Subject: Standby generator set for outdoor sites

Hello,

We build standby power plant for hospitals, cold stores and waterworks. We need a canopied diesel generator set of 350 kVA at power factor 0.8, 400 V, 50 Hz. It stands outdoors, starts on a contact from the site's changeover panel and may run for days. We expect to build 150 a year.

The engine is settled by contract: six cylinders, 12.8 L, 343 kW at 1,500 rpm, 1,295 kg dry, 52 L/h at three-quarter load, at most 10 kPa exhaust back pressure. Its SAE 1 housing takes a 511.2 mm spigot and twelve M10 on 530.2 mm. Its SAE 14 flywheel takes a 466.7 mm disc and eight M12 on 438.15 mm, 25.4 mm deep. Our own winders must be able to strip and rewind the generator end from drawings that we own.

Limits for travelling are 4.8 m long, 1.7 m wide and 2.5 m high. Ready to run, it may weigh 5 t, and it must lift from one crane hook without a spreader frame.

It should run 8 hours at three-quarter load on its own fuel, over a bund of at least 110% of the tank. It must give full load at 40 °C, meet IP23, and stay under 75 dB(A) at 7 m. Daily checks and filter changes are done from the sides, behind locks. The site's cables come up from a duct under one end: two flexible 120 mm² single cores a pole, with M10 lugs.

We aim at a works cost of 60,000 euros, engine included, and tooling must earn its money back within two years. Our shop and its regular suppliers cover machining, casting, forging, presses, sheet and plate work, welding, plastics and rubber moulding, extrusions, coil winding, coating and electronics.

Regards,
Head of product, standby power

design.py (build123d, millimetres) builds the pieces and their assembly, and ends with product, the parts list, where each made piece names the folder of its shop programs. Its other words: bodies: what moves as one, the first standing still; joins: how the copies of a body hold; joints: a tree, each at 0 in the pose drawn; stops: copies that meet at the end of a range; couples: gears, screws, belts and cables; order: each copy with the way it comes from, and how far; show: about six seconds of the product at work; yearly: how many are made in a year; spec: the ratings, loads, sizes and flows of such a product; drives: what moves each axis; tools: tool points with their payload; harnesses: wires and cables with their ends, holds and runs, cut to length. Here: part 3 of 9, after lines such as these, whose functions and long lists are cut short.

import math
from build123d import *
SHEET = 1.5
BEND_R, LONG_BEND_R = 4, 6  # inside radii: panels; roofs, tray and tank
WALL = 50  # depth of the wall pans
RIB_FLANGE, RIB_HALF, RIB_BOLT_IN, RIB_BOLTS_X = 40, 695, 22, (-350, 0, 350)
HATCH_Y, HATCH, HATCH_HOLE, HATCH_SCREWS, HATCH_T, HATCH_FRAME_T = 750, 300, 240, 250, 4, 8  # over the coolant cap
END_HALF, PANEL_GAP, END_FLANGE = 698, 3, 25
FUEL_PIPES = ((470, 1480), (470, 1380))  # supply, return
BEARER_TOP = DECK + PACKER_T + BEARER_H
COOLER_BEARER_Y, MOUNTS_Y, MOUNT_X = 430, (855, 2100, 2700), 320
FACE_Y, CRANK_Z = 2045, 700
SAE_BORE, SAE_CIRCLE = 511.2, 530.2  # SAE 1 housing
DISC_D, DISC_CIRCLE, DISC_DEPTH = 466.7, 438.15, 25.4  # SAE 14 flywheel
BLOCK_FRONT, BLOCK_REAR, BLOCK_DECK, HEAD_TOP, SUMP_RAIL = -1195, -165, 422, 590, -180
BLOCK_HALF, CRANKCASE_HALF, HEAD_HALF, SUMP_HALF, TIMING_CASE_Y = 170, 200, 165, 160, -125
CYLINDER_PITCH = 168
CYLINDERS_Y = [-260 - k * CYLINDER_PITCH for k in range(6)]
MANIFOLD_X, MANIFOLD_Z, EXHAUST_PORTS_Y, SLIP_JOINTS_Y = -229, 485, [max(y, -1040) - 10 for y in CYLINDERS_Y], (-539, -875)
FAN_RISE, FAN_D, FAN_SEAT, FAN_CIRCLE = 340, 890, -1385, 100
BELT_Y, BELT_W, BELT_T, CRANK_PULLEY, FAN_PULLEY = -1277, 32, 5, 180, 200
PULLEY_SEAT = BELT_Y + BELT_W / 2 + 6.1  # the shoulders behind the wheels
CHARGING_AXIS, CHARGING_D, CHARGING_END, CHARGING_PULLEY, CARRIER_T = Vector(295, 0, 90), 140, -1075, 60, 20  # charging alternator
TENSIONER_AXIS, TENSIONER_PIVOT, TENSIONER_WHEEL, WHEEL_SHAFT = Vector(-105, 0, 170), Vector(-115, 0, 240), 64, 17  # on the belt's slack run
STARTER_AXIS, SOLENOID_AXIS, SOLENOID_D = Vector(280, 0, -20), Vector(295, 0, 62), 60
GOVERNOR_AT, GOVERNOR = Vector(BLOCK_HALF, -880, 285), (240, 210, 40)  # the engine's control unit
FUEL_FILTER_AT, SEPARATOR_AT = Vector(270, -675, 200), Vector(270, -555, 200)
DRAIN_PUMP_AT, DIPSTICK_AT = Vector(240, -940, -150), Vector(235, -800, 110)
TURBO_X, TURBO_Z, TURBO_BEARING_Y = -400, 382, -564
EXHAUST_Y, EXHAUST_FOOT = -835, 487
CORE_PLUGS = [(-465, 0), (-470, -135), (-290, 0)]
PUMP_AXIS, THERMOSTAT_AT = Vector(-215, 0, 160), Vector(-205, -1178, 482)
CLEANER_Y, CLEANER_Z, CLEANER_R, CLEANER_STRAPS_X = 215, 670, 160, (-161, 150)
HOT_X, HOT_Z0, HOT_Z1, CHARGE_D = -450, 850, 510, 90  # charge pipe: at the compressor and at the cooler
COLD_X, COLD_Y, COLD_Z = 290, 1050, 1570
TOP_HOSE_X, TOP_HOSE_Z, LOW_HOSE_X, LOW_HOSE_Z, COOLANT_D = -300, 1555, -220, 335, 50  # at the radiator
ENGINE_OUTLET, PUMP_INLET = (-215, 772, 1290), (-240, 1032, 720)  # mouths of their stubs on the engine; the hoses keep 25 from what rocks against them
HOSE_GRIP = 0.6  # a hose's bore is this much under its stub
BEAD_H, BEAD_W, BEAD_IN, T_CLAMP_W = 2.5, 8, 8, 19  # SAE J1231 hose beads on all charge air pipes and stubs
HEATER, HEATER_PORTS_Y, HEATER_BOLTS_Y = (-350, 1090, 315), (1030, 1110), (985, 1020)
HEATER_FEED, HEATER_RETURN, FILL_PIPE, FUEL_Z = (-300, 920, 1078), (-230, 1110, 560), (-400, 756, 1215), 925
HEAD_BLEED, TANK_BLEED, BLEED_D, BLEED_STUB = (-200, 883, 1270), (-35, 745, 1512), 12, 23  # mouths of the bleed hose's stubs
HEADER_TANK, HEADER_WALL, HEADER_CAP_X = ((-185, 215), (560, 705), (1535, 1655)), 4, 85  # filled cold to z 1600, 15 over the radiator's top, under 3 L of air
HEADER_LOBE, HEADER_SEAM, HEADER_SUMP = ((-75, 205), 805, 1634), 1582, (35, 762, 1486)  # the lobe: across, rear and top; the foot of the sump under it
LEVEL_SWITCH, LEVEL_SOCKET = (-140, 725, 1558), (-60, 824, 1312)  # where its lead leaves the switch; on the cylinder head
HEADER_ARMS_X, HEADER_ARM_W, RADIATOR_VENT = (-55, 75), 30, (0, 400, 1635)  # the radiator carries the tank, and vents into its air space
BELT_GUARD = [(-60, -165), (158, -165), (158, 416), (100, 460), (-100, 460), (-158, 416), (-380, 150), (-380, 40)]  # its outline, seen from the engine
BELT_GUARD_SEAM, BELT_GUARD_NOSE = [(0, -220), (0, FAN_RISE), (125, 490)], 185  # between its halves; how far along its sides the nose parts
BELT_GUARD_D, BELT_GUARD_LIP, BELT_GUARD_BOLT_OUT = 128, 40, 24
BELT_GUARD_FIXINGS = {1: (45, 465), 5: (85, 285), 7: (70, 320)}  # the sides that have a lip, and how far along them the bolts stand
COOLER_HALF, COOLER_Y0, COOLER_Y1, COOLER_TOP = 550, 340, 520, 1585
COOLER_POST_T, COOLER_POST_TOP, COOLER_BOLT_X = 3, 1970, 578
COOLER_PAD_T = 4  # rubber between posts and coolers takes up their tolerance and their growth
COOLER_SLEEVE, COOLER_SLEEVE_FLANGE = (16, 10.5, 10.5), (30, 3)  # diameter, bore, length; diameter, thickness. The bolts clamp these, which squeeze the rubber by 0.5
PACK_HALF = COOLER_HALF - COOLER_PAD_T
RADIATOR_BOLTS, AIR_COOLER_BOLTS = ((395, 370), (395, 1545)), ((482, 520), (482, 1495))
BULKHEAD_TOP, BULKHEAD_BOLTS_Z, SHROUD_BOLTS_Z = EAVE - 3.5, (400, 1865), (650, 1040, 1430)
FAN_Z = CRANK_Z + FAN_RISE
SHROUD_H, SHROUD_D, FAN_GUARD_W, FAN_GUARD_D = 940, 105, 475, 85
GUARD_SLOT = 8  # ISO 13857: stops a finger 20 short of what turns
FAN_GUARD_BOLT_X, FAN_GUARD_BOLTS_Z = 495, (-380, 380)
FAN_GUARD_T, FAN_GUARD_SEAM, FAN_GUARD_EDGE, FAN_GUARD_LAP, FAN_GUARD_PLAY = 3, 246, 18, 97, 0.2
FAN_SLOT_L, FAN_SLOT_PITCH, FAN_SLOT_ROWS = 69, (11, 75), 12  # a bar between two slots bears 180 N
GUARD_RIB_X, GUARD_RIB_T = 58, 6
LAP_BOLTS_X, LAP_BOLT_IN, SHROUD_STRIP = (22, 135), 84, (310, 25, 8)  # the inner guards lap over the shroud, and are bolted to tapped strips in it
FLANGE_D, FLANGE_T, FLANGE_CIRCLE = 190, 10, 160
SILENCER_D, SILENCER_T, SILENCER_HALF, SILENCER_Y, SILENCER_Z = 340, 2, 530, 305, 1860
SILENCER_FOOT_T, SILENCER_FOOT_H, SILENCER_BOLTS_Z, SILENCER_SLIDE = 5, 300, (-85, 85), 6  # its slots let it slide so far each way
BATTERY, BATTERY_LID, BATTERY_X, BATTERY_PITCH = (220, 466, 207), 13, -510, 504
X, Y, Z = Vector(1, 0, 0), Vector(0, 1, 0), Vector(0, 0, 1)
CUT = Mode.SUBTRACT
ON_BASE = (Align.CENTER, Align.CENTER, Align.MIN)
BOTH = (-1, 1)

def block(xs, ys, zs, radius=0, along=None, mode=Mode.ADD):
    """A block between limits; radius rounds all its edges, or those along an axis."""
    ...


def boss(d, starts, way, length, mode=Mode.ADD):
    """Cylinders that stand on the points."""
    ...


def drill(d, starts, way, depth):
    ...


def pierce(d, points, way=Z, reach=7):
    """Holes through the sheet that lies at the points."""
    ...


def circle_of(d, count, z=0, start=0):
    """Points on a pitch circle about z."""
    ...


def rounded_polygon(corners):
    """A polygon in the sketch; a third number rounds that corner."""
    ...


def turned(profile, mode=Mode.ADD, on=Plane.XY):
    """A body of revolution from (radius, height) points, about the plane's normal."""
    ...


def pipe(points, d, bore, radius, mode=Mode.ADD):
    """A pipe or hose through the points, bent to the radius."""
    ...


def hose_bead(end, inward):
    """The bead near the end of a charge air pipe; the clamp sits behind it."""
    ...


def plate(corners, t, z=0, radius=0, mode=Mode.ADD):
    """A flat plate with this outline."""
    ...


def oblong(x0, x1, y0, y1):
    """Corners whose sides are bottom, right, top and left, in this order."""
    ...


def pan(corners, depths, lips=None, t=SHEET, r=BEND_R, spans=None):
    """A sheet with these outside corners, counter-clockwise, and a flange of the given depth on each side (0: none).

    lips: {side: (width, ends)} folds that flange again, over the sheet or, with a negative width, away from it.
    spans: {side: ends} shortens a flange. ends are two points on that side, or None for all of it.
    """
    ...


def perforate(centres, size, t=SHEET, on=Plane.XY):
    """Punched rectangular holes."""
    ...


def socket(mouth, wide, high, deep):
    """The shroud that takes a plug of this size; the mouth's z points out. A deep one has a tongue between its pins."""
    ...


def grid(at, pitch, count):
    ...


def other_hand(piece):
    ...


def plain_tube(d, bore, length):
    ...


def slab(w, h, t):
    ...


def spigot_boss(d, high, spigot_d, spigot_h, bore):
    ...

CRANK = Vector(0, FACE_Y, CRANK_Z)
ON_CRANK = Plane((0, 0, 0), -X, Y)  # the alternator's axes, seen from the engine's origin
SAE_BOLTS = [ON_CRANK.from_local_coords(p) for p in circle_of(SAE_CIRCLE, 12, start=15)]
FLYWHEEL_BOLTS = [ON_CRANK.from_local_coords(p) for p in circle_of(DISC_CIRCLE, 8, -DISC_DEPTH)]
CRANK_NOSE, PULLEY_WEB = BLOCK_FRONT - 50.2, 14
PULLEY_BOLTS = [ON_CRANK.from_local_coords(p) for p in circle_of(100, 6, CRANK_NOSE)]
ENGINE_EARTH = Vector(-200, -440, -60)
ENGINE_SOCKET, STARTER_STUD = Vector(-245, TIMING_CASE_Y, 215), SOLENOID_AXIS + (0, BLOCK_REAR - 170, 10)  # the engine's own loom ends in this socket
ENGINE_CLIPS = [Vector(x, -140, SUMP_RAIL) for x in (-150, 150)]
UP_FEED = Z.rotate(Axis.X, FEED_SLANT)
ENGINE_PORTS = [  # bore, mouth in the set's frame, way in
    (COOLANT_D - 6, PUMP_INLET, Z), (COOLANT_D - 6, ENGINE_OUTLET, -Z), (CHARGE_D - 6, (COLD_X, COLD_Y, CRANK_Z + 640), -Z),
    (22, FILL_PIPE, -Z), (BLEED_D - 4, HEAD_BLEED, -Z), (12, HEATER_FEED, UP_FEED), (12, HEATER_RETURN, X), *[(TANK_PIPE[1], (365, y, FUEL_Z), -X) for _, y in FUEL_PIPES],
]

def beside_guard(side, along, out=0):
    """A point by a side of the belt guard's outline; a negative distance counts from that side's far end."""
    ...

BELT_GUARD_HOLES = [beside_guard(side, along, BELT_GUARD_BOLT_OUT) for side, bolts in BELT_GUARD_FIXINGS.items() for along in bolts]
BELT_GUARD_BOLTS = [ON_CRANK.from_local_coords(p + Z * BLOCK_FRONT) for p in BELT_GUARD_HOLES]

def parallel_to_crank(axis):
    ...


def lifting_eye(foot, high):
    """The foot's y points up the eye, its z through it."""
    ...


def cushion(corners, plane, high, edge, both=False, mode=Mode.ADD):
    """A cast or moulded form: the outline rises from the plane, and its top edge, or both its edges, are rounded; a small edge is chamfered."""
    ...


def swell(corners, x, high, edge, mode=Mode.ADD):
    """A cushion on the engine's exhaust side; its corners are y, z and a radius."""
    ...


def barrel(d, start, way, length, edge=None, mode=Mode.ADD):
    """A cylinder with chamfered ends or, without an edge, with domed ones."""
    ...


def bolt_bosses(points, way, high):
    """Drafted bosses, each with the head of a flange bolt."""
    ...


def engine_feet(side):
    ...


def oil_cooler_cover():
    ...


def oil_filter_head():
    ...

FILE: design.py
def coolant_pump():
    """Gear driven, with its volute, front cover, suction elbow, and the bracket that it stands on."""
    inlet = Vector(PUMP_INLET) - CRANK
    with BuildPart() as pump:
        turned([(0, BLOCK_FRONT + 2), (84, BLOCK_FRONT + 2), (84, -1182), (76, -1178), (72, -1135, 30), (48, -1110, 25), (44, -1062, 25), (0, -1062)], on=parallel_to_crank(PUMP_AXIS))
        cushion([(-206, 76, 25), (-206, 246, 25), (-290, 246, 45), (-314, 160, 90), (-290, 76, 45)], Plane.XZ.offset(1190), 48, 12, True)
        bolt_bosses([(x, -1232, z) for x, z in ((-232, 102), (-232, 220), (-280, 160))], -Y, 8)
        pipe([inlet + Z * 42, inlet + Z * 105, PUMP_AXIS + (-8, -1100, -20)], 62, 0, 45)
        barrel(70, inlet + Z * 41, Z, 10, 3)
        boss(COOLANT_D, [inlet], Z, 45)
        barrel(66, (-236, -1203, 80), Y, 76)  # outlet to the block
        barrel(34, (-236, -1168, 32), Z, 40, 4)
        bolt_bosses([(-225, -1105, 85), (-235, -1140, 215)], -X, 28)
        swell([(-1062, -98, 14), (-1062, 110, 14), (-1150, 110, 14), (-1150, -98, 14)], -170, 56, 12)
        for z in (-88, -62):
            barrel(16, (-223, -1146, z), Y, 80, 4)
        swell([(-1125, -8, 14), (-1160, 26, 25), (-1245, 42, 25), (-1262, -15, 40), (-1228, -102, 20), (-1156, -102, 14), (-1152, -30, 20)], -204, 36, 8)
        for pocket in ([(-1197, 16, 6), (-1236, 24, 9), (-1246, -14, 9), (-1197, -24, 6)], [(-1197, -36, 6), (-1241, -28, 6), (-1219, -86, 6), (-1197, -86, 6)]):
            cushion(pocket, Plane.YZ.offset(-245), 19, 4, mode=CUT)
        bolt_bosses([(-235, -1176, z) for z in (-5, -65)], -X, 9)
    return pump.part


def thermostat_housing():
    """With the outlet, the bypass to the pump, the heater's elbow, and the fill pipe on its stay."""
    feed, fill, outlet, bleed = (Vector(p) - CRANK for p in (HEATER_FEED, FILL_PIPE, ENGINE_OUTLET, HEAD_BLEED))
    knee = feed + UP_FEED * 88
    with BuildPart() as housing:
        swell([(-1128, 440, 25), (-1135, 534, 25), (-1238, 534, 16), (-1238, 426, 16), (-1170, 420, 40)], -150, 58, 12)
        turned([(0, 0), (47, 0), (47, 7), (41, 10), (36, 42, 22), (0, 46)], on=Plane(THERMOSTAT_AT, Y, -X))
        bolt_bosses([THERMOSTAT_AT + (8, y, z) for y, z in ((32, 36), (34, -36), (-44, -40))], -X, 16)
        barrel(76, (outlet.X, outlet.Y - 36, 494), Y, 110)
        cushion([(outlet.X + x, 494 + z, 14) for x, z in oblong(-43, 43, -43, 43)], Plane.XZ.offset(1232), 18, 3, True)
        barrel(60, outlet - Z * 90, Z, 48, 5)
        boss(COOLANT_D, [outlet], -Z, 50)
        boss(BLEED_D, [bleed], -Z, 30)
        barrel(24, bleed - Z * (BLEED_STUB + 1), -Z, 30, 4)
        pipe([(-200, -1172, 440), (-200, -1168, 330), (-200, -1125, 185)], 44, 0, 150)
        pipe([feed, knee, knee + X * 70], 16, 0, 16)
        barrel(24, feed + UP_FEED * 32, UP_FEED, 26, 3)
        pipe([fill, (fill.X, fill.Y, 280), (-262, -1160, 272), (-240, -1112, 195)], 28, 0, 35)
        barrel(38, fill - Z * 36, -Z, 46, 4)
        cushion([(fill.X, 438, 6), (fill.X, 474, 6), (-235, 492, 6), (-235, 458, 6), (-300, 456, 20), (-320, 426, 15), (-370, 426, 15)], Plane.XZ.offset(-fill.Y - 8), 16, 4, True)
    return housing.part


def turbo_oil_lines():
    pipe([(TURBO_X, TURBO_BEARING_Y, TURBO_Z - 45), (TURBO_X, TURBO_BEARING_Y, 255), (-300, -600, 160), (-160, -600, 140)], 20, 0, 40)
    pipe([(TURBO_X, TURBO_BEARING_Y, TURBO_Z + 45), *[(x, TURBO_BEARING_Y, z) for x, z in ((TURBO_X, 480), (-280, 480), (-280, 115))], (-280, -615, 55)], 10, 0, 30)


def crankcase_and_head():
    half = [(CRANKCASE_HALF + 6, SUMP_RAIL, 4), (CRANKCASE_HALF + 6, SUMP_RAIL + 14, 4), (CRANKCASE_HALF, SUMP_RAIL + 18), (CRANKCASE_HALF, 55, 120), (BLOCK_HALF, 135, 120), (BLOCK_HALF, BLOCK_DECK, 4)]
    with BuildPart() as casting:
        with BuildSketch(Plane.XZ.offset(-BLOCK_FRONT)):
            rounded_polygon(half + [(-x, *rest) for x, *rest in reversed(half)])
        extrude(amount=BLOCK_REAR - BLOCK_FRONT, dir=Y)
        block((-HEAD_HALF, HEAD_HALF), (BLOCK_FRONT - 40, BLOCK_REAR), (BLOCK_DECK, HEAD_TOP), 35, Axis.Z)
        barrel(76, (-HEAD_HALF - 24, -1118, BLOCK_DECK + 8), Z, 104, 10, CUT)
        cushion([(x, -y, 30) for x, y in oblong(-178, 178, BLOCK_FRONT - 45, BLOCK_REAR + 35)], Plane(Z * HEAD_TOP, X, -Z), 50, 11)
        for y in CYLINDERS_Y:
            swell([(y + dy, HEAD_TOP + dz, 14) for dy, dz in oblong(-85, -5, -66, -28)], -160, 26, 4)
            drill(12, [(-186, y + dy, HEAD_TOP - 46) for dy in (-65, -25)], X, 6)
        for side in BOTH:
            for y in CYLINDERS_Y[1:-1]:  # the webs of the main bearings
                barrel(36, (side * (CRANKCASE_HALF - 7), y + CYLINDER_PITCH / 2, SUMP_RAIL + 5), Z, 250)
            for y in CYLINDERS_Y[:2]:  # the water jackets show between timing case and oil cooler
                barrel(200, (side * (BLOCK_HALF - 84), y, 90), Z, 315, 24)
        cover = [(208, SUMP_RAIL, 20), (208, -90, 60), (200, -20, 60), (200, 230, 60), (208, 300, 40), (180, 400, 30)]
        cushion(cover + [(-x, *rest) for x, *rest in reversed(cover)], ON_CRANK.offset(BLOCK_FRONT), 30, 7)
        for y, z in CORE_PLUGS:
            turned([(0, -2), (27, -2), (24, 7), (17, 7), (17, 2), (0, 2)], on=Plane((-CRANKCASE_HALF, y, z), Y, -X))
        bolt_bosses([(2 - CRANKCASE_HALF, y, z) for y, z in ((-565, -78), (-560, 15))], -X, 6)
    return casting.part


def flywheel_housing():
    """With the timing case before it."""
    with BuildPart() as housing:
        cushion([(-232, SUMP_RAIL, 60), (250, SUMP_RAIL, 60), (250, 330, 150), (200, 480, 150), (200, HEAD_TOP + 30, 70), (-232, HEAD_TOP + 30, 60)], Plane.XZ.offset(-TIMING_CASE_Y), TIMING_CASE_Y - BLOCK_REAR, 8)
        turned([(0, 0), (295, 0), (295, -22), (288, -26), (284, -130, 30), (0, -130)], on=ON_CRANK)
        for p in circle_of(556, 12, -8, 15):
            if not -220 < ON_CRANK.from_local_coords(p).Z < 0:  # the feet stand there
                barrel(30, ON_CRANK.from_local_coords(p), -Y, 92, 12)
        turned([(0, BLOCK_REAR), (78, BLOCK_REAR), (78, -140), (55, -105), (45, -50, 15), (0, -50)], on=parallel_to_crank(STARTER_AXIS))  # pocket of the starter's pinion
        socket(Plane(ENGINE_SOCKET, Z, Y), 24.5, 16, 14)
        block((-240, -225), (-147, -141), (ENGINE_SOCKET.Z - 14, ENGINE_SOCKET.Z + 14))
    return housing.part


def engine_intake_side():
    """Intake manifold, fuel system and dipstick tube"""
    feed_pump = Vector(205, BLOCK_REAR, 225)
    with BuildPart() as side:
        with BuildSketch(Plane.XY.offset(455)) as plenum:
            rounded_polygon([(130, -1120), (350, -1120, 70), (350, -880, 200), (245, -240, 50), (130, -240)])
        extrude(plenum.sketch, 120, dir=Z)
        fillet([edge for edge in side.edges().filter_by(Plane.XY) if edge.center().X > 131], 30)
        boss(CHARGE_D, [(COLD_X, COLD_Y - FACE_Y, 540)], Z, 100)
        hose_bead(Vector(ENGINE_PORTS[2][1]) - CRANK, -Z)
        boss(18, [(HEAD_HALF - 5, y + dy, 443) for y in CYLINDERS_Y for dy in (-42, 42)], X, 22)
        block((165, 330), (FUEL_FILTER_AT.Y - 55, SEPARATOR_AT.Y + 55), (FUEL_FILTER_AT.Z, 250), 25, Axis.Z)  # filter head
        turned([(0, 45), (12, 45), (12, 70), (22, 70), (22, 84, 6), (0, 84)], on=Plane(SEPARATOR_AT))  # priming pump
        boss(12, [(325, y - FACE_Y, FUEL_Z - CRANK_Z) for _, y in FUEL_PIPES], X, 40)
        turned([(0, 5), (42, 5), (42, -14), (33, -14), (33, -75, 10), (0, -75)], on=parallel_to_crank(feed_pump))
        boss(10, [feed_pump + (0, -70, dz) for dz in (-12, 12)], -Y, 270)
        pipe([(205, FUEL_FILTER_AT.Y, 245), (205, FUEL_FILTER_AT.Y, 430), (HEAD_HALF - 5, FUEL_FILTER_AT.Y, 430)], 10, 0, 20)  # to the gallery of the unit injectors
        pipe([DIPSTICK_AT, DIPSTICK_AT - Z * 230, DIPSTICK_AT - (45, 0, 275)], 14, 0, 50)
    return side.part


def engine_front():
    """The carrier of the charging alternator, which also backs the belt guard, and the sprung tensioner's case and arm"""
    rim = [beside_guard(side, along, BELT_GUARD_LIP) for side, along in ((5, 50), (5, -1), (7, 1), (7, -130))]
    with BuildPart() as front:
        with BuildSketch(ON_CRANK.offset(BLOCK_FRONT)) as carrier:
            rounded_polygon([(-HEAD_HALF, rim[0].Y), *[(p.X, p.Y, 20) for p in rim], (-HEAD_HALF, rim[-1].Y)])
        extrude(carrier.sketch, CARRIER_T, dir=Y)
        drill(CHARGING_D + 1, [CHARGING_AXIS + Y * BLOCK_FRONT], Y, CARRIER_T)
        turned([(0, BLOCK_FRONT + 5), (32, BLOCK_FRONT + 5), (32, PULLEY_SEAT + 4, 5), (0, PULLEY_SEAT + 4)], on=parallel_to_crank(TENSIONER_PIVOT))
        with BuildSketch(Plane.XZ.offset(-PULLEY_SEAT)) as arm:
            middle = (TENSIONER_AXIS + TENSIONER_PIVOT) / 2
            SlotCenterPoint((middle.X, middle.Z), (TENSIONER_AXIS.X, TENSIONER_AXIS.Z), 36)
        extrude(arm.sketch, 16, dir=Y)
        boss(WHEEL_SHAFT, [TENSIONER_AXIS + Y * PULLEY_SEAT], -Y, BELT_W)
    return front.part


def engine_fittings():
    with BuildPart() as small:
        turbo_oil_lines()
        lifting_eye(Plane((-100, TIMING_CASE_Y - 10, HEAD_TOP), X, -Y), 120)
        lifting_eye(Plane((172, BLOCK_FRONT + 20, HEAD_TOP - 45), Y, X), 165)
        turned([(0, BLOCK_FRONT), (62, BLOCK_FRONT), (62, BLOCK_FRONT - 10), (48, BLOCK_FRONT - 16), (45, PULLEY_SEAT), (20, PULLEY_SEAT), (20, BLOCK_FRONT - 120), (0, BLOCK_FRONT - 120)],
               on=parallel_to_crank(Z * FAN_RISE))  # the fan's spindle
        bolt_bosses([(side * 152, BLOCK_FRONT - 24, HEAD_TOP) for side in BOTH], Z, 14)
        boss(16, [Vector(HEATER_RETURN) - CRANK], X, 45)
        socket(Plane(Vector(LEVEL_SOCKET) - CRANK, X, Z), 11, 16, 14)  # Deutsch DT, two poles
    return small.part


def engine_bores():
    with BuildPart() as bores:
        turned([(0, 1), (SAE_BORE / 2, 1), (SAE_BORE / 2, -12), (250, -12), (250, -112), (50.05, -112), (50.05, BLOCK_FRONT), (0, BLOCK_FRONT)], on=ON_CRANK)
        boss(10, SAE_BOLTS, -Y, 25)
        boss(8, BELT_GUARD_BOLTS, Y, 20)
        boss(10, [ENGINE_EARTH], X, 20)
        boss(5, ENGINE_CLIPS, Z, 14)
        for bore, mouth, way in ENGINE_PORTS:
            boss(bore, [Vector(mouth) - CRANK], way, max(bore, 30))
    return bores.part


def make_engine_block():
    castings = [flywheel_housing(), engine_feet(-1), engine_feet(1), oil_cooler_cover(), oil_filter_head(), coolant_pump(), thermostat_housing(), engine_intake_side(), engine_front(), engine_fittings()]
    with BuildPart() as part:
        add(crankcase_and_head())
        add(castings)
        add(engine_bores(), mode=CUT)
    return part.part


def make_crankshaft():
    with BuildPart() as part:
        nose = BLOCK_FRONT - 0.2
        turned([(0, CRANK_NOSE), (150, CRANK_NOSE), (150, nose - 15), (65, nose - 15), (65, nose), (50, nose), (50, -111.8), (90, -111.8), (90, -100), (246, -100),
                (246, -15), (DISC_D / 2, -15), (DISC_D / 2, -DISC_DEPTH), (195, -DISC_DEPTH), (185, -55), (0, -55)], on=ON_CRANK)
        drill(12, FLYWHEEL_BOLTS, -Y, 28)
        drill(16, PULLEY_BOLTS, Y, 28)
    return part.part


def pulley_rim(d):
    half = BELT_W / 2
    return [(d / 2 + 5, BELT_Y - half - 6), (d / 2 + 5, BELT_Y - half - 1), (d / 2, BELT_Y - half - 1), (d / 2, BELT_Y + half + 1), (d / 2 + 5, BELT_Y + half + 1), (d / 2 + 5, BELT_Y + half + 6)]


def make_crank_pulley():
    rim = pulley_rim(CRANK_PULLEY)
    with BuildPart() as part:
        web = CRANK_NOSE - PULLEY_WEB
        turned([(0, web), (72, web), (72, rim[0][1]), *rim, (70, rim[-1][1]), (70, CRANK_NOSE), (0, CRANK_NOSE)], on=ON_CRANK)
        drill(17, PULLEY_BOLTS, -Y, PULLEY_WEB)
    return part.part


FAN_BOLTS = [ON_CRANK.from_local_coords(p) for p in circle_of(FAN_CIRCLE, 6, FAN_SEAT)]


def make_fan_hub():
    rim = pulley_rim(FAN_PULLEY)
    with BuildPart() as part:
        turned([(0, FAN_SEAT - 6), (25, FAN_SEAT - 6), (25, FAN_SEAT), (65, FAN_SEAT), (65, FAN_SEAT + 18), (40, FAN_SEAT + 18), (40, rim[0][1]), *rim,
                (20.05, rim[-1][1]), (20.05, BLOCK_FRONT - 121), (0, BLOCK_FRONT - 121)], on=ON_CRANK)
        drill(8, FAN_BOLTS, Y, 18)
    return part.part


def make_fan():
    """Eight-bladed pusher; z = 0 is its seat on the hub, and the air leaves toward -z."""
    with BuildPart(mode=Mode.PRIVATE) as blade:
        for r, chord, pitch in ((118, 105, 42), (FAN_D / 2 - 8, 170, 22)):
            with BuildSketch(Plane((r, 0, -25), Y, X)):
                Rectangle(chord, 5, rotation=pitch)
        loft()
    with BuildPart() as part:
        turned([(25.1, 0), (120, 0), (120, 15), (135, 15), (135, -65), (112, -65), (112, -6), (25.1, -6)])
        with PolarLocations(0, 8):
            add(blade.part)
        pierce(9, circle_of(FAN_CIRCLE, 6))
    return part.part


def make_fan_belt():
    """Runs round crank, charging alternator and fan; the tensioner's wheel bears on its back."""
    centres = [Vector(p.X, p.Z) for p in (Vector(), CHARGING_AXIS, Z * FAN_RISE, TENSIONER_AXIS)]
    radii = [CRANK_PULLEY / 2, CHARGING_PULLEY / 2, FAN_PULLEY / 2, -TENSIONER_WHEEL / 2 - BELT_T]
    spans = [(centres[k] - centres[k - 1], radii[k - 1] - radii[k]) for k in range(4)]
    outward = [span.normalized().rotate(Axis.Z, -math.degrees(math.acos(drop / span.length))) for span, drop in spans]
    with BuildPart() as part:
        with BuildSketch(Plane.XZ):
            for out, mode in ((BELT_T, Mode.ADD), (0, CUT)):
                with BuildLine():
                    for k, (onto, off) in enumerate(zip(outward, outward[1:] + outward[:1])):
                        Line(*[centres[j] + onto * (radii[j] + out) for j in (k - 1, k)])
                        ThreePointArc(*[centres[k] + way.normalized() * (radii[k] + out) for way in (onto, onto + off, off)])
                make_face(mode=mode)
        extrude(amount=BELT_W / 2, both=True)
    return part.part

def make_charging_alternator():
    r, seat = CHARGING_D / 2, BLOCK_FRONT + CARRIER_T
    with BuildPart() as part:
        turned([(0, PULLEY_SEAT), (28, PULLEY_SEAT), (r, PULLEY_SEAT + 20, 12), (r, seat), (r + 12, seat), (r + 12, seat + 10), (r + 3, seat + 10), (r + 3, seat + 40), (r, seat + 40),
                (r, CHARGING_END, 14), (0, CHARGING_END)], on=ON_CRANK)
        drill(WHEEL_SHAFT + 0.1, [Y * PULLEY_SEAT], Y, 61)
        with Locations(ON_CRANK.offset(CHARGING_END - 35)), PolarLocations(r, 16):
            Box(16, 10, 34, mode=CUT)
    return part.part


def make_charging_pulley():
    rim = pulley_rim(CHARGING_PULLEY)
    (_, front), (_, back), shaft = rim[0], rim[-1], WHEEL_SHAFT / 2
    with BuildPart() as part:
        turned([(0, front - 8), (12, front - 8), (12, front), *rim, (shaft, back), (shaft, back + 60), (0, back + 60)], on=ON_CRANK)
    return part.part


def make_tensioner_wheel():
    r, bore, half, back = TENSIONER_WHEEL / 2, WHEEL_SHAFT / 2 + 0.05, BELT_W / 2 + 2, PULLEY_SEAT - 0.1
    with BuildPart() as part:
        turned([(0, BELT_Y - half), (r, BELT_Y - half), (r, BELT_Y + half), (16, BELT_Y + half), (16, back), (bore, back), (bore, back - BELT_W - 1), (0, back - BELT_W - 1)], on=ON_CRANK)
    return part.part


def make_starter():
    """With its solenoid; the current returns through the flange."""
    face = BLOCK_REAR
    with BuildPart() as part:
        turned([(0, face), (76, face), (76, face - 14), (52, face - 14), (52, face - 60), (62, face - 75), (62, face - 235), (65, face - 235), (65, face - 270, 12), (22, face - 270), (20, face - 280), (0, face - 280)],
               on=parallel_to_crank(STARTER_AXIS))
        boss(18, [parallel_to_crank(STARTER_AXIS).from_local_coords(p) for p in circle_of(130, 3, face - 14, 50)], -Y, 10)
        turned([(0, face - 20), (SOLENOID_D / 2, face - 20, 10), (SOLENOID_D / 2, STARTER_STUD.Y), (0, STARTER_STUD.Y)], on=parallel_to_crank(SOLENOID_AXIS))
        boss(10, [STARTER_STUD], -Y, 18)
    return part.part


ON_GOVERNOR = Plane(GOVERNOR_AT, Y, X)


def make_governor():
    wide, high, deep = GOVERNOR
    with BuildPart() as part:
        plate(oblong(-wide / 2, wide / 2, -high / 2, high / 2), 10, radius=14)
        plate(oblong(25 - wide / 2, wide / 2 - 25, 8 - high / 2, high / 2 - 8), deep, radius=10)
        boss(14, grid((0, 0), (wide - 26, high - 30), (2, 2)), Z, 18)
        with Locations((0, 0, deep)), GridLocations(20, 150, 8, 2):
            Box(4, 36, 16)
    return part.part


def make_engine_loom():
    """The engine's own wiring in its conduit: from the governor to the charging alternator, to the starter, and on toward the socket"""
    face, hood = GOVERNOR_AT.X + GOVERNOR[2], 30
    upper, lower = (Vector(face + hood / 2, GOVERNOR_AT.Y, GOVERNOR_AT.Z + dz) for dz in (26, -26))
    tee, solenoid, charging = Vector(upper.X, -280, upper.Z), SOLENOID_AXIS + (0, -280, SOLENOID_D / 2), CHARGING_AXIS + (0, CHARGING_END, 25)
    with BuildPart() as part:
        block((face, face + 6), (upper.Y - 70, upper.Y + 70), (lower.Z - 22, upper.Z + 22))
        for plug in (upper, lower):
            block((face, face + hood), (plug.Y - 60, plug.Y + 60), (plug.Z - 18, plug.Z + 18), 8, Axis.X)
        boss(20, [upper], Y, BLOCK_REAR - upper.Y)
        pipe([tee, (solenoid.X, tee.Y, tee.Z), solenoid], 13, 0, 40)
        pipe([lower, (lower.X, charging.Y + 55, lower.Z), charging + Y * 55, charging], 16, 0, 35)
    return part.part


def spin_on(d, high):
    """A filter's can, hanging from its rolled seam."""
    turned([(0, 0), (d / 2, 0), (d / 2, -8), (d / 2 - 1.5, -8), (d / 2 - 1.5, -high, 14), (0, -high)])


def make_fuel_filter():
    with BuildPart() as part:
        spin_on(96, 200)
    return part.part


def make_water_separator():
    """The water gathers in the bowl, which has a drain cock."""
    with BuildPart() as part:
        spin_on(108, 150)
        turned([(0, -150), (38, -150), (38, -205, 22), (7, -205), (7, -215), (13, -215), (13, -227), (0, -227)])
    return part.part


def make_drain_pump():
    """Hand pump for the oil change, with its pipe from the sump."""
    with BuildPart() as part:
        turned([(0, 0), (22, 0), (22, 14), (19, 14), (19, 160), (22, 160), (22, 176), (4, 176), (4, 200), (20, 200, 5), (20, 214, 5), (0, 214)])
        for z in (40, 110):
            block((CRANKCASE_HALF - DRAIN_PUMP_AT.X, 0), (-14, 14), (z, z + 18))
        pipe([Z * 145, (55, 0, 145), (55, 0, 110)], 14, 0, 18)
        pipe([Z * 5, Z * -205, (SUMP_HALF - DRAIN_PUMP_AT.X, 0, -205)], 14, 0, 40)
    return part.part


def make_dipstick():
    with BuildPart() as part:
        Cylinder(9, 24, align=ON_BASE)
        with Locations(Plane.XY.offset(38).rotated((0, 90, 0))):
            Torus(16, 4)
    return part.part


def make_sump():
    rear, well, floor, rim = -200, -1055, -380, SUMP_RAIL - 15
    with BuildPart() as part:
        with BuildSketch(Plane.YZ):
            Polygon((rear, SUMP_RAIL), (BLOCK_FRONT + 15, SUMP_RAIL), (BLOCK_FRONT + 15, -260), (well - 45, -260), (well, floor), (rear, floor), align=None)
        extrude(amount=SUMP_HALF, both=True)
        fillet([edge for edge in part.edges() if edge.center().Z < rim], 15)
        block((-SUMP_HALF - 26, SUMP_HALF + 26), (BLOCK_FRONT, BLOCK_REAR - 5), (rim, SUMP_RAIL), 30, Axis.Z)
        boss(16, [(side * (SUMP_HALF + 14), y + dy, rim) for side in BOTH for y in CYLINDERS_Y for dy in (-42, 42)], -Z, 12)
        with Locations(*[(0, y + CYLINDER_PITCH / 2, rim - 75) for y in CYLINDERS_Y[1:]]):
            Box(2 * SUMP_HALF + 16, 10, 160)
    return part.part


def make_valve_cover():
    top, front, rear = HEAD_TOP + 85, BLOCK_FRONT + 5, BLOCK_REAR - 15
    with BuildPart() as part:
        with BuildSketch(Plane.XY.offset(HEAD_TOP)), Locations((0, (front + rear) / 2)):
            RectangleRounded(338, rear - front, 60)
        extrude(amount=top - HEAD_TOP, taper=5)
        fillet(part.edges().group_by(Axis.Z)[-1], 12)
        cushion([(x, y, 30) for x, y in oblong(-171, 171, front - 4, rear + 4)], Plane.XY.offset(HEAD_TOP), 10, 4)
        cushion([(x, y, 50) for x, y in oblong(-85, 130, front + 110, rear - 40)], Plane.XY.offset(top - 10), 30, 24)  # room for the rockers
        seats = [(side * 158, y + 30, HEAD_TOP + 12) for side in BOTH for y in CYLINDERS_Y[1:]]
        drill(30, seats, Z, 80)
        boss(12, seats, Z, 55)
        boss(14, [(-110, y, top) for y in (-1040, -780, -520)], Z, 35)
        block((-150, -90), (-1080, -475), (top + 32, top + 52))  # slotted rail of the engine's loom
        with Locations(*[(-150, -1055 + k * 37, top + 42) for k in range(16)], *[(-166, y + 77 + k * 37, top - 20) for y in CYLINDERS_Y[1:] for k in range(3)]):
            Box(20, 24, 7, mode=CUT)
        turned([(0, -5), (24, -5), (24, 42), (36, 42), (34, 68, 9), (0, 72)], on=Plane((-60, -1135, top)))  # oil filler
        for y, high in ((-1113, 76), (-1146, 68)):  # breather
            barrel(28, (-158, y, HEAD_TOP + 3), Z, high, 3)
    return part.part


ON_TURBO = Plane((TURBO_X, 0, TURBO_Z), -X, Y)


def make_exhaust_manifold():
    """Three sections with slip joints, and the twin-scroll turbine housing."""
    first, *inner, last = EXHAUST_PORTS_Y
    with BuildPart() as part:
        inward = math.copysign(42, last - first)
        for port, joint in ((first, first + inward), (last, last - inward)):
            pipe([(x, y, MANIFOLD_Z) for x, y in ((-HEAD_HALF, port), (MANIFOLD_X, port), (MANIFOLD_X, joint))], 62, 0, 40)
        boss(62, [(MANIFOLD_X, first + inward, MANIFOLD_Z)], Y * inward, abs(last - first - 2 * inward))
        boss(54, [(-HEAD_HALF, y, MANIFOLD_Z) for y in inner], -X, 60)
        for y in EXHAUST_PORTS_Y:
            block((-HEAD_HALF - 12, -HEAD_HALF), (y - 52, y + 52), (MANIFOLD_Z - 35, MANIFOLD_Z + 35), 14, Axis.X)
        boss(16, [(-HEAD_HALF - 12, y + side * 41, MANIFOLD_Z + side * 22) for y in EXHAUST_PORTS_Y for side in BOTH], -X, 18)
        boss(74, [(MANIFOLD_X, y, MANIFOLD_Z) for y in SLIP_JOINTS_Y], Y, 34)
        block((TURBO_X, -225), (-662, -588), (425, 497), 22, Axis.X)
        block((-312, -290), (-680, -572), (413, 509), 12, Axis.X)
        turned([(0, -580), (78, -580), (101, -592, 16), (101, -621), (105, -623), (105, -629), (101, -631), (101, -662, 18), (70, -672), (62, -718), (70, -720), (70, -735), (0, -735)], on=ON_TURBO)
        with Locations(ON_TURBO.offset(-694)), PolarLocations(68, 6):
            Box(20, 8, 56)
    return part.part


def make_exhaust_bend():
    with BuildPart() as part:
        path = [(TURBO_X, -735, TURBO_Z), (TURBO_X, EXHAUST_Y, TURBO_Z), (TURBO_X, EXHAUST_Y, EXHAUST_FOOT)]
        boss(FLANGE_D, [path[2]], -Z, FLANGE_T)
        turned([(0, -735), (64, -735), (70, -740), (70, -746), (62, -751), (0, -751)], on=ON_TURBO)  # V-band
        pipe(path, 98, 0, 80)
        pipe(path, 86, 0, 80, CUT)
        drill(11, [Vector(path[2]) + p for p in circle_of(FLANGE_CIRCLE, 4, start=45)], -Z, FLANGE_T)
    return part.part


def make_compressor():
    with BuildPart() as part:
        turned([(0, -580), (45, -580), (45, -548), (92, -545), (92, -534), (84, -534), (84, -527), (110, -527, 22), (110, -461, 30), (60, -461), (60, -410), (52, -410), (52, -455), (0, -455)], on=ON_TURBO)
        low = HOT_Z0 - CRANK_Z
        pipe([(HOT_X, -494, TURBO_Z - 45), (HOT_X, -494, low), (HOT_X, -565, low)], 76, 0, 60)
        boss(88, [(HOT_X, -494, 240)], Z, 16)  # V-band and its bolt
        boss(11, [(HOT_X - 42, -520, 248)], Y, 75)
        boss(CHARGE_D, [(HOT_X, -556, low)], -Y, 44)
        hose_bead((HOT_X, -600, low), Y)
        drill(70, [(HOT_X, -600, low)], Y, 40)
        with BuildSketch(Plane.YZ.offset(HOT_X + 35)) as stay:
            rounded_polygon([(-430, 125, 8), (-430, 180, 8), (-500, 224, 8), (-553, 224, 8), (-553, 192, 8), (-470, 125, 8)])
            with Locations((-442, 140), (-442, 164), (-542, 210)):
                Circle(5, mode=CUT)
        extrude(stay.sketch, 6, dir=X)
    return part.part


def make_oil_filter():
    with BuildPart() as part:
        spin_on(108, 230)
    return part.part


ON_CLEANER = Plane((0, CLEANER_Y, CLEANER_Z), Y, X)


def make_air_cleaner():
    """The lid, toward +x, has the inlet and comes off by three clips."""
    r = CLEANER_R
    with BuildPart() as part:
        turned([(0, -190), (52, -190), (52, -225), (60, -225), (60, -190), (r - 20, -190), (r, -170), (r, -150), (r + 6, -150), (r + 6, -120), (r, -120), (r, 200), (r + 8, 200), (r + 8, 260, 18),
                (80, 260), (80, 230), (0, 230)], on=ON_CLEANER)
        with Locations(ON_CLEANER.offset(245)), PolarLocations(0, 3):
            Box(170, 5, 30)
        with Locations(ON_CLEANER.offset(205)), PolarLocations(r + 6, 3):
            Box(18, 22, 50)
    return part.part


def make_cleaner_bracket():
    """Two arms on the timing case carry a strap and, at the outlet, a flanged ring."""
    r, strap = CLEANER_R, CLEANER_STRAPS_X[1]
    with BuildPart() as part:
        block(CLEANER_STRAPS_X, (TIMING_CASE_Y, TIMING_CASE_Y + 10), (545, 605))
        for x in CLEANER_STRAPS_X:
            block((x - 8, x + 8), (TIMING_CASE_Y, CLEANER_Y - 60), (555, 595))
        turned(oblong(0, r + 2, -190, 200), CUT, ON_CLEANER)
        turned([(r - 36, -194), (r - 18, -194), (r + 4, -172), (r + 4, -152), (r + 0.5, -152), (r + 0.5, -170.5), (r - 19, -190), (r - 36, -190)], on=ON_CLEANER)
        turned(oblong(r, r + 4, strap - 15, strap + 15), on=ON_CLEANER)
    return part.part


# Hoses and pipes, built from their first end


def bent_pipe(points, d, bore, radius):
    with BuildPart() as part:
        pipe([Vector(p) - Vector(points[0]) for p in points], d, bore, radius)
    return part.part


def hose(points, d, stub, radius):
    return bent_pipe(points, d, stub - HOSE_GRIP, radius)


INTAKE_WAY = [CRANK + p for p in ((TURBO_X, -450, TURBO_Z), (TURBO_X, -345, TURBO_Z), (-305, -145, 420), (-305, CLEANER_Y, CLEANER_Z), (-195, CLEANER_Y, CLEANER_Z))]
HOT_WAY = [(HOT_X, 1405, HOT_Z0), (HOT_X, 1285, HOT_Z0), (HOT_X, 965, HOT_Z1), (HOT_X, COOLER_Y1 + 100, HOT_Z1)]
COLD_WAY = [(COLD_X, COOLER_Y1 + 100, COLD_Z), (COLD_X, COLD_Y, COLD_Z), (COLD_X, COLD_Y, 1380)]
TOP_WAY = [Vector(ENGINE_OUTLET) - Z * 40, Vector(ENGINE_OUTLET) + Z * 35, (TOP_HOSE_X, ENGINE_OUTLET[1], TOP_HOSE_Z), (TOP_HOSE_X, COOLER_Y1 + 20, TOP_HOSE_Z)]
LOW_WAY = [Vector(PUMP_INLET) + Z * 40, (*PUMP_INLET[:2], 480), (LOW_HOSE_X, PUMP_INLET[1], LOW_HOSE_Z), (LOW_HOSE_X, COOLER_Y1 + 20, LOW_HOSE_Z)]
FILL_PORT, OUT_OF_SUMP = Vector(HEADER_SUMP) + Z * 22, -X.rotate(Axis.Z, -30)
FILL_WAY = [Vector(FILL_PIPE) - Z * 30, Vector(FILL_PIPE) + Z * 90, (-345, 848, 1425), FILL_PORT + OUT_OF_SUMP * 175, FILL_PORT + OUT_OF_SUMP * 38]
FEED_WAY = [Vector(HEATER_FEED) + UP_FEED * 28, Vector(HEATER_FEED) - UP_FEED * 40, (-325, 1012, 770), (HEATER[0], HEATER_PORTS_Y[0], 560), (HEATER[0], HEATER_PORTS_Y[0], HEATER[2] + 42)]
RETURN_WAY = [Vector(HEATER_RETURN) + X * 26, (HEATER[0], *HEATER_RETURN[1:]), (HEATER[0], HEATER_PORTS_Y[1], HEATER[2] + 42)]
BLEED_WAY = [Vector(HEAD_BLEED) - Z * 22, Vector(HEAD_BLEED) + Z * 50, (-130, 755, 1405), Vector(TANK_BLEED) - Z * 65, Vector(TANK_BLEED) + Z * 22]
FUEL_WAYS = [[(x, y, 260), (x, y, FUEL_Z), (337, y, FUEL_Z)] for x, y in FUEL_PIPES]


def make_intake_hose():
    return hose(INTAKE_WAY, 130, 120, 75)


def charge_pipe(way, radius):
    points = [Vector(p) - Vector(way[0]) for p in way]
    with BuildPart() as part:
        pipe(points, CHARGE_D, CHARGE_D - 4, radius)
        for end, behind in (points[:2], points[:-3:-1]):
            hose_bead(end, behind - end)
    return part.part


def make_hot_charge_pipe():
    return charge_pipe(HOT_WAY, 160)


def make_cold_charge_pipe():
    return charge_pipe(COLD_WAY, 135)


def make_top_hose():
    return hose(TOP_WAY, COOLANT_D + 10, COOLANT_D, 75)


def make_bottom_hose():
    return hose(LOW_WAY, COOLANT_D + 10, COOLANT_D, 100)


def make_fill_hose():
    return hose(FILL_WAY, 36, 28, 120)


def make_bleed_hose():
    return hose(BLEED_WAY, 19, BLEED_D, 60)


def make_heater_feed_hose():
    return hose(FEED_WAY, 24, 16, 300)


def make_heater_return_hose():
    return hose(RETURN_WAY, 24, 16, 80)


def make_fuel_hose():
    return hose(FUEL_WAYS[0], 19, 12, 90)


def make_hump_hose():
    """As it lies over the beads."""
    r, bore, bead = CHARGE_D / 2, (CHARGE_D - HOSE_GRIP) / 2, 20 + BEAD_IN
    half = [(r + 5, 2), (r + 9, 8), (r + 9, 13), (r + 5, 20), (r + 7, bead), (r + 5, bead + 7), (r + 5, 60), (bore, 60), (bore, bead + 5), (r + BEAD_H + 1, bead), (bore, bead - 5)]
    with BuildPart() as part:
        turned(half + [(radius, -z) for radius, z in reversed(half)])
    return part.part


TRAY_SIDE = BATTERY_X + BATTERY[0] / 2 + 5.5  # 225 inside, for cases to 223 wide
HEATER_BOLTS = [Vector(TRAY_SIDE - HEATER[0], y - HEATER[1], 0) for y in HEATER_BOLTS_Y]


def make_coolant_heater():
    with BuildPart() as part:
        boss(70, [(0, -110, 0)], Y, 220)
        block((HEATER_BOLTS[0].X, -20), (-120, -55), (-16, 16))
        boss(16, [(0, y - HEATER[1], 0) for y in HEATER_PORTS_Y], Z, 70)
        drill(12, [(0, y - HEATER[1], 0) for y in HEATER_PORTS_Y], Z, 70)
        drill(36, [(0, -75, 0)], Y, 120)
        drill(8, HEATER_BOLTS, X, 18)
    return part.part


# Cooling pack and its frame. The pack's origin is on the floor under the outlet face.


def cooler(ys, zs, core, stubs, bolts):
    block((-PACK_HALF, PACK_HALF), ys, zs, 8, Axis.X)
    with Locations(*[(x, sum(ys) / 2, sum(core) / 2) for x, _ in grid((0, 0), (26, 0), (40, 1))]):
        Box(18, ys[1] - ys[0], core[1] - core[0], mode=CUT)
    for x, z, d in stubs:
        boss(d, [(x, ys[1] - 10, z)], Y, COOLER_Y1 + 70 - ys[1])
        drill(d - 6, [(x, ys[1] - 20, z)], Y, COOLER_Y1 + 80 - ys[1])
    for side in BOTH:
        drill(10, [(side * PACK_HALF, y, z) for y, z in bolts], X * -side, 22)


def make_radiator():
    """With the two arms that carry the expansion tank, and the vent pipe that rises to it."""
    rear, (_, (front, back), (floor, _)), (x, y, z) = 448, HEADER_TANK, RADIATOR_VENT
    with BuildPart() as part:
        cooler((COOLER_Y0 + 5, rear), (BEARER_TOP, COOLER_TOP), (470, 1510), [(TOP_HOSE_X, TOP_HOSE_Z, COOLANT_D), (LOW_HOSE_X, LOW_HOSE_Z, COOLANT_D)], RADIATOR_BOLTS)
        for arm in HEADER_ARMS_X:
            block((arm - HEADER_ARM_W / 2, arm + HEADER_ARM_W / 2), (rear - 10, front - 9), (floor - 6, COOLER_TOP))
            block((arm - HEADER_ARM_W / 2, arm + HEADER_ARM_W / 2), (COOLER_Y1 + 5, back), (floor - 18, floor))
        pipe([(x, y, COOLER_TOP - 5), (x, y, z), (x, front, z)], BLEED_D, BLEED_D - 4, 30)
    return part.part


def make_charge_air_cooler():
    """Its top tank passes under the radiator's inlet, and rises only at its own outlet."""
    (front, rear), top, crown = (452, COOLER_Y1 - 4), 1525, COLD_Z + 52
    with BuildPart() as part:
        with BuildSketch(Plane.XZ.offset(-front)) as horn:
            rounded_polygon([(COLD_X - 170, top - 10), (COLD_X + 170, top - 10), (COLD_X + 55, crown, 40), (COLD_X - 55, crown, 40)])
        extrude(horn.sketch, rear - front, dir=Y)
        cooler((front, rear), (455, top), (570, 1470), [(HOT_X, HOT_Z1, CHARGE_D), (COLD_X, COLD_Z, CHARGE_D)], AIR_COOLER_BOLTS)
        for x, z in ((HOT_X, HOT_Z1), (COLD_X, COLD_Z)):
            hose_bead((x, COOLER_Y1 + 60, z), -Y)
    return part.part


def tank_form(inset):
    """The expansion tank, so far inside its skin: a barrel across the set that falls toward its far end, the lobe with the filler, and the sump."""
    ((x0, x1), (front, back), (floor, top)), ((u0, u1), rear, crown), t = HEADER_TANK, HEADER_LOBE, inset
    with BuildPart(mode=Mode.PRIVATE) as form:
        side = [(x0 + 8 + t, floor + t, 32 - t), (x1 - t, floor + t, 32 - t), (x1 - t, top - 12 - t, 45 - t), (x0 + t, top - t, 45 - t)]
        cushion(side, Plane.XZ.offset(t - back), back - front - 2 * t, 30 - t, True)
        plan = [(u0 - 40 + t, front + 40, 32 - t), (u1 - t, front + 40, 32 - t), (u1 - 15 - t, rear - t, 70 - t), (u0 + t, rear - t, 60 - t)]
        cushion(plan, Plane.XY.offset(floor + 1 + t), crown - floor - 1 - 2 * t, 26 - t, True)
        barrel(64 - 2 * t, Vector(HEADER_SUMP) + Z * t, Z, 90, 5 - t / 2)
    return form.part


def make_expansion_tank():
    """Two shells, the upper one ribbed, welded at a rim; cap and sight glass face the right front door."""
    ((x0, x1), (front, back), (_, top)), ((u0, u1), rear, crown) = HEADER_TANK, HEADER_LOBE
    vent = (RADIATOR_VENT[0], front, RADIATOR_VENT[2])
    with BuildPart() as part:
        add(tank_form(0))
        rim = [(x0 - 4, front - 6, 34), (x1 + 7, front - 6, 34), (x1 + 7, back, 60), (u1 - 6, rear + 8, 70), (u0 - 8, rear + 8, 60), (u0 - 28, back + 8, 15), (x0 - 4, back + 8, 34)]
        cushion(rim, Plane.XY.offset(HEADER_SEAM - 4), 8, 2, True)
        for x in (-130, -30, 30, 130):
            cushion([(front - 3, HEADER_SEAM, 3), (back + 3, HEADER_SEAM, 3), (back + 3, top - 2 - x / 33, 32), (front - 3, top - 2 - x / 33, 32)], Plane.YZ.offset(x - 4), 8, 2, True)
        turned([(0, -10), (27, -10), (25, 14), (34, 14), (33, 32, 5), (0, 34)], on=Plane((HEADER_CAP_X, HATCH_Y, crown)))
        barrel(24, (u1 - 25, back + 25, HEADER_SEAM + 20), X, 24, 3)
        barrel(22, LEVEL_SWITCH, -Y, 40, 4)
        boss(28, [FILL_PORT], OUT_OF_SUMP, 68)
        boss(BLEED_D, [TANK_BLEED], Z, BLEED_STUB + 5)
        boss(BLEED_D + 8, [vent], Y, 20)
        add(tank_form(HEADER_WALL), mode=CUT)
        drill(22, [FILL_PORT], OUT_OF_SUMP, 68)
        drill(BLEED_D - 4, [TANK_BLEED], Z, BLEED_STUB + 10)
        drill(BLEED_D - 4, [vent], Y, 25)
    return part.part


def make_cooler_pad():
    """x runs along the set from the middle of the posts, y up from the floor. It keeps clear of the charge air cooler's hot inlet tank."""
    low, high, waist, cool = BEARER_TOP + 40, COOLER_TOP - 10, 10, 800
    with BuildPart() as part:
        plate([(-70, low), (waist, low), (waist, cool), (75, cool), (75, high), (-70, high)], COOLER_PAD_T, radius=5)
        pierce(COOLER_SLEEVE[0], [(y - COOLER_BEARER_Y, z) for y, z in RADIATOR_BOLTS + AIR_COOLER_BOLTS[1:]])
    return part.part


def make_cooler_washer():
    """Under each sleeve's flange, and in the pad's place at the inlet tank, which reaches 190 C."""
    return plain_tube(COOLER_SLEEVE_FLANGE[0], COOLER_SLEEVE[0], COOLER_PAD_T)


def make_cooler_sleeve():
    (d, bore, length), (flange_d, flange_t) = COOLER_SLEEVE, COOLER_SLEEVE_FLANGE
    return spigot_boss(flange_d, flange_t, d, length, bore)


def make_cooler_post_right():
    """Channel, open outward; x runs along the set from the middle of its bearer, y up from the floor."""
    with BuildPart() as part:
        half = (COOLER_Y1 - COOLER_Y0) / 2
        pan(oblong(-half, half, BEARER_TOP, COOLER_POST_TOP), (0, WALL, 0, WALL), t=COOLER_POST_T)
        pierce(COOLER_SLEEVE[0] + 1, [(y - COOLER_BEARER_Y, z) for y, z in RADIATOR_BOLTS + AIR_COOLER_BOLTS])
        pierce(11, [(-half, SILENCER_Z + z, COOLER_BOLT_X - COOLER_HALF) for z in SILENCER_BOLTS_Z], X)
        pierce(9, [(half, z, COOLER_BOLT_X - COOLER_HALF) for z in BULKHEAD_BOLTS_Z + SHROUD_BOLTS_Z], X)
    return part.part


def make_cooler_post_left():
    return other_hand(make_cooler_post_right())


def make_bulkhead():
    """Its flanges point toward the outlet. It comes down to the shroud."""
    edge = FAN_Z + SHROUD_H / 2 - SHEET
    with BuildPart() as part:
        pan(oblong(-END_HALF, END_HALF, BEARER_TOP + 1, BULKHEAD_TOP), (0, 25, 25, 25))
        perforate([(0, 0)], (2 * COOLER_HALF + 2, 2 * edge))
        pierce(9, [(side * COOLER_BOLT_X, z) for side in BOTH for z in BULKHEAD_BOLTS_Z + SHROUD_BOLTS_Z])
        pierce(FLANGE_D + 6, [(TURBO_X, SILENCER_Z)])
        for d, x, z in ((CHARGE_D + 6, COLD_X, COLD_Z), (COOLANT_D + 6, TOP_HOSE_X, TOP_HOSE_Z), (BLEED_D + 6, *RADIATOR_VENT[::2])):
            plate(oblong(x - d / 2, x + d / 2, edge - d, z + d / 2), SHEET, radius=d / 2 - 1, mode=CUT)
        for x in HEADER_ARMS_X:
            plate(oblong(x - HEADER_ARM_W / 2 - 2, x + HEADER_ARM_W / 2 + 2, edge - 5, COOLER_TOP + 2), SHEET, mode=CUT)
    return part.part


def make_bulkhead_side_seal():
    return slab(20, BULKHEAD_TOP - BEARER_TOP - 30, 15)


def make_bulkhead_top_seal():
    return slab(2 * RIB_HALF - 10, 20, 5)


LAP_THREADS = [(side * x, 0) for side in BOTH for x in LAP_BOLTS_X]


def make_shroud():
    with BuildPart() as part:
        pan(oblong(-COOLER_HALF, COOLER_HALF, -SHROUD_H / 2, SHROUD_H / 2), [SHROUD_D] * 4, {1: (-WALL, None), 3: (-WALL, None)})
        pierce(FAN_D + 20, [(0, 0)])
        pierce(9, [(side * COOLER_BOLT_X, z - FAN_Z, SHROUD_D) for side in BOTH for z in SHROUD_BOLTS_Z])
        pierce(9, [(side * FAN_GUARD_BOLT_X, z) for side in BOTH for z in FAN_GUARD_BOLTS_Z])
        pierce(9, [(x, end * SHROUD_H / 2, LAP_BOLT_IN) for x, _ in LAP_THREADS for end in BOTH], Y)
    return part.part


def make_shroud_strip():
    with BuildPart() as part:
        Box(*SHROUD_STRIP, align=ON_BASE)
        drill(8, LAP_THREADS, Z, SHROUD_STRIP[2])
    return part.part


def fan_slots(middle, columns):
    return grid((middle, 0), FAN_SLOT_PITCH, (columns, FAN_SLOT_ROWS))


def make_inner_fan_guard():
    """The guard is four panels, each narrow enough to pass between engine and wall and out by a door. These two meet round the fan's hub."""
    half, deep = SHROUD_H / 2 + FAN_GUARD_PLAY + FAN_GUARD_T, FAN_GUARD_D + FAN_GUARD_LAP
    with BuildPart() as part:
        pan(oblong(1, FAN_GUARD_SEAM - 1, -half, half), (deep, FAN_GUARD_EDGE, deep, 0), t=FAN_GUARD_T)
        pierce(100, [(0, 0)])
        pierce(9, [(x, end * half, FAN_GUARD_D + LAP_BOLT_IN) for x in LAP_BOLTS_X for end in BOTH], Y)
        perforate([(x, y) for x, y in fan_slots(30, 4) if abs(y) > 75] + fan_slots(146, 15), (GUARD_SLOT, FAN_SLOT_L), FAN_GUARD_T)
    return part.part


def make_guard_rib():
    return slab(FAN_GUARD_EDGE - FAN_GUARD_T, SHROUD_H - 2 * BEND_R, GUARD_RIB_T)


def make_fan_guard():
    with BuildPart() as part:
        pan(oblong(FAN_GUARD_SEAM + 1, FAN_GUARD_W, -SHROUD_H / 2, SHROUD_H / 2), (FAN_GUARD_D - 1, FAN_GUARD_D, FAN_GUARD_D - 1, FAN_GUARD_EDGE), {1: (-40, None)}, FAN_GUARD_T)
        pierce(9, [(FAN_GUARD_BOLT_X, z, FAN_GUARD_D) for z in FAN_GUARD_BOLTS_Z])
        perforate(fan_slots((FAN_GUARD_SEAM + 1 + FAN_GUARD_W) / 2, 18), (GUARD_SLOT, FAN_SLOT_L), FAN_GUARD_T)
        perforate(fan_slots(FAN_GUARD_D / 2, 4), (GUARD_SLOT, FAN_SLOT_L), FAN_GUARD_T, Plane((FAN_GUARD_W, 0, 0), Z, -X))
    return part.part


def belt_hood(half, nose=0):
    """A part of the hood over belt and pulleys, built on its front face; the upper flanges stop short of the cylinder head.

    nose: 1 keeps only what covers the charging pulley, -1 leaves that off. Once the fan guard is out, each part leaves by a front door.
    """
    deep, short, relief = BELT_GUARD_D, BELT_GUARD_D - 42, 6
    ends = lambda side, inset: (beside_guard(side, inset), beside_guard(side, -inset))
    lips = {side: (-BELT_GUARD_LIP, ends(side, 25)) for side in BELT_GUARD_FIXINGS}
    with BuildPart() as part:
        pan(BELT_GUARD, (deep - 2, deep, short, short, short, deep, deep - 2, deep), lips, spans={side: ends(side, relief) for side in range(len(BELT_GUARD))})
        pierce(136, [(0, FAN_RISE)])
        pierce(9, [p + Z * deep for p in BELT_GUARD_HOLES])
        for side, along, columns in ((1, 422, 4), (5, BELT_GUARD_NOSE - 76, 2), (5, BELT_GUARD_NOSE + 76, 2)):  # beside the crank damper the wall is closed
            a, b = ends(side, relief)
            perforate(grid((0, 0), (66, 13), (columns, 7)), (58, GUARD_SLOT), on=Plane(beside_guard(side, along) + Z * deep / 2, b - a, Z.cross(b - a)))
        perforate([p for side in BOTH for p in grid((side * 78, 60), (13, 66), (10, 6)) if max(p) > -90], (GUARD_SLOT, 58))  # the fan draws through its face
        seam = [(x + half, y) for x, y in BELT_GUARD_SEAM]
        plate([*seam, (-half * FAN_D, seam[-1][1]), (-half * FAN_D, seam[0][1])][::half], deep, mode=CUT)
        if nose:
            cut = [beside_guard(side, BELT_GUARD_NOSE + nose * way, out) for side, way, out in ((5, 1, 60), (5, 1, -20), (7, -1, -20), (7, -1, 60))]
            far = [(cut[-1].X, -FAN_D), (nose * FAN_D, -FAN_D), (nose * FAN_D, FAN_D), (cut[0].X, FAN_D)]
            plate([*[(p.X, p.Y) for p in cut], *far][::nose], deep, mode=CUT)
    return part.part


def make_belt_guard():
    return belt_hood(-1, -1)


def make_pulley_guard():
    return belt_hood(-1, 1)


def make_tensioner_guard():
    return belt_hood(1)


# Exhaust

FLANGE_BOLTS = circle_of(FLANGE_CIRCLE, 4, start=45)
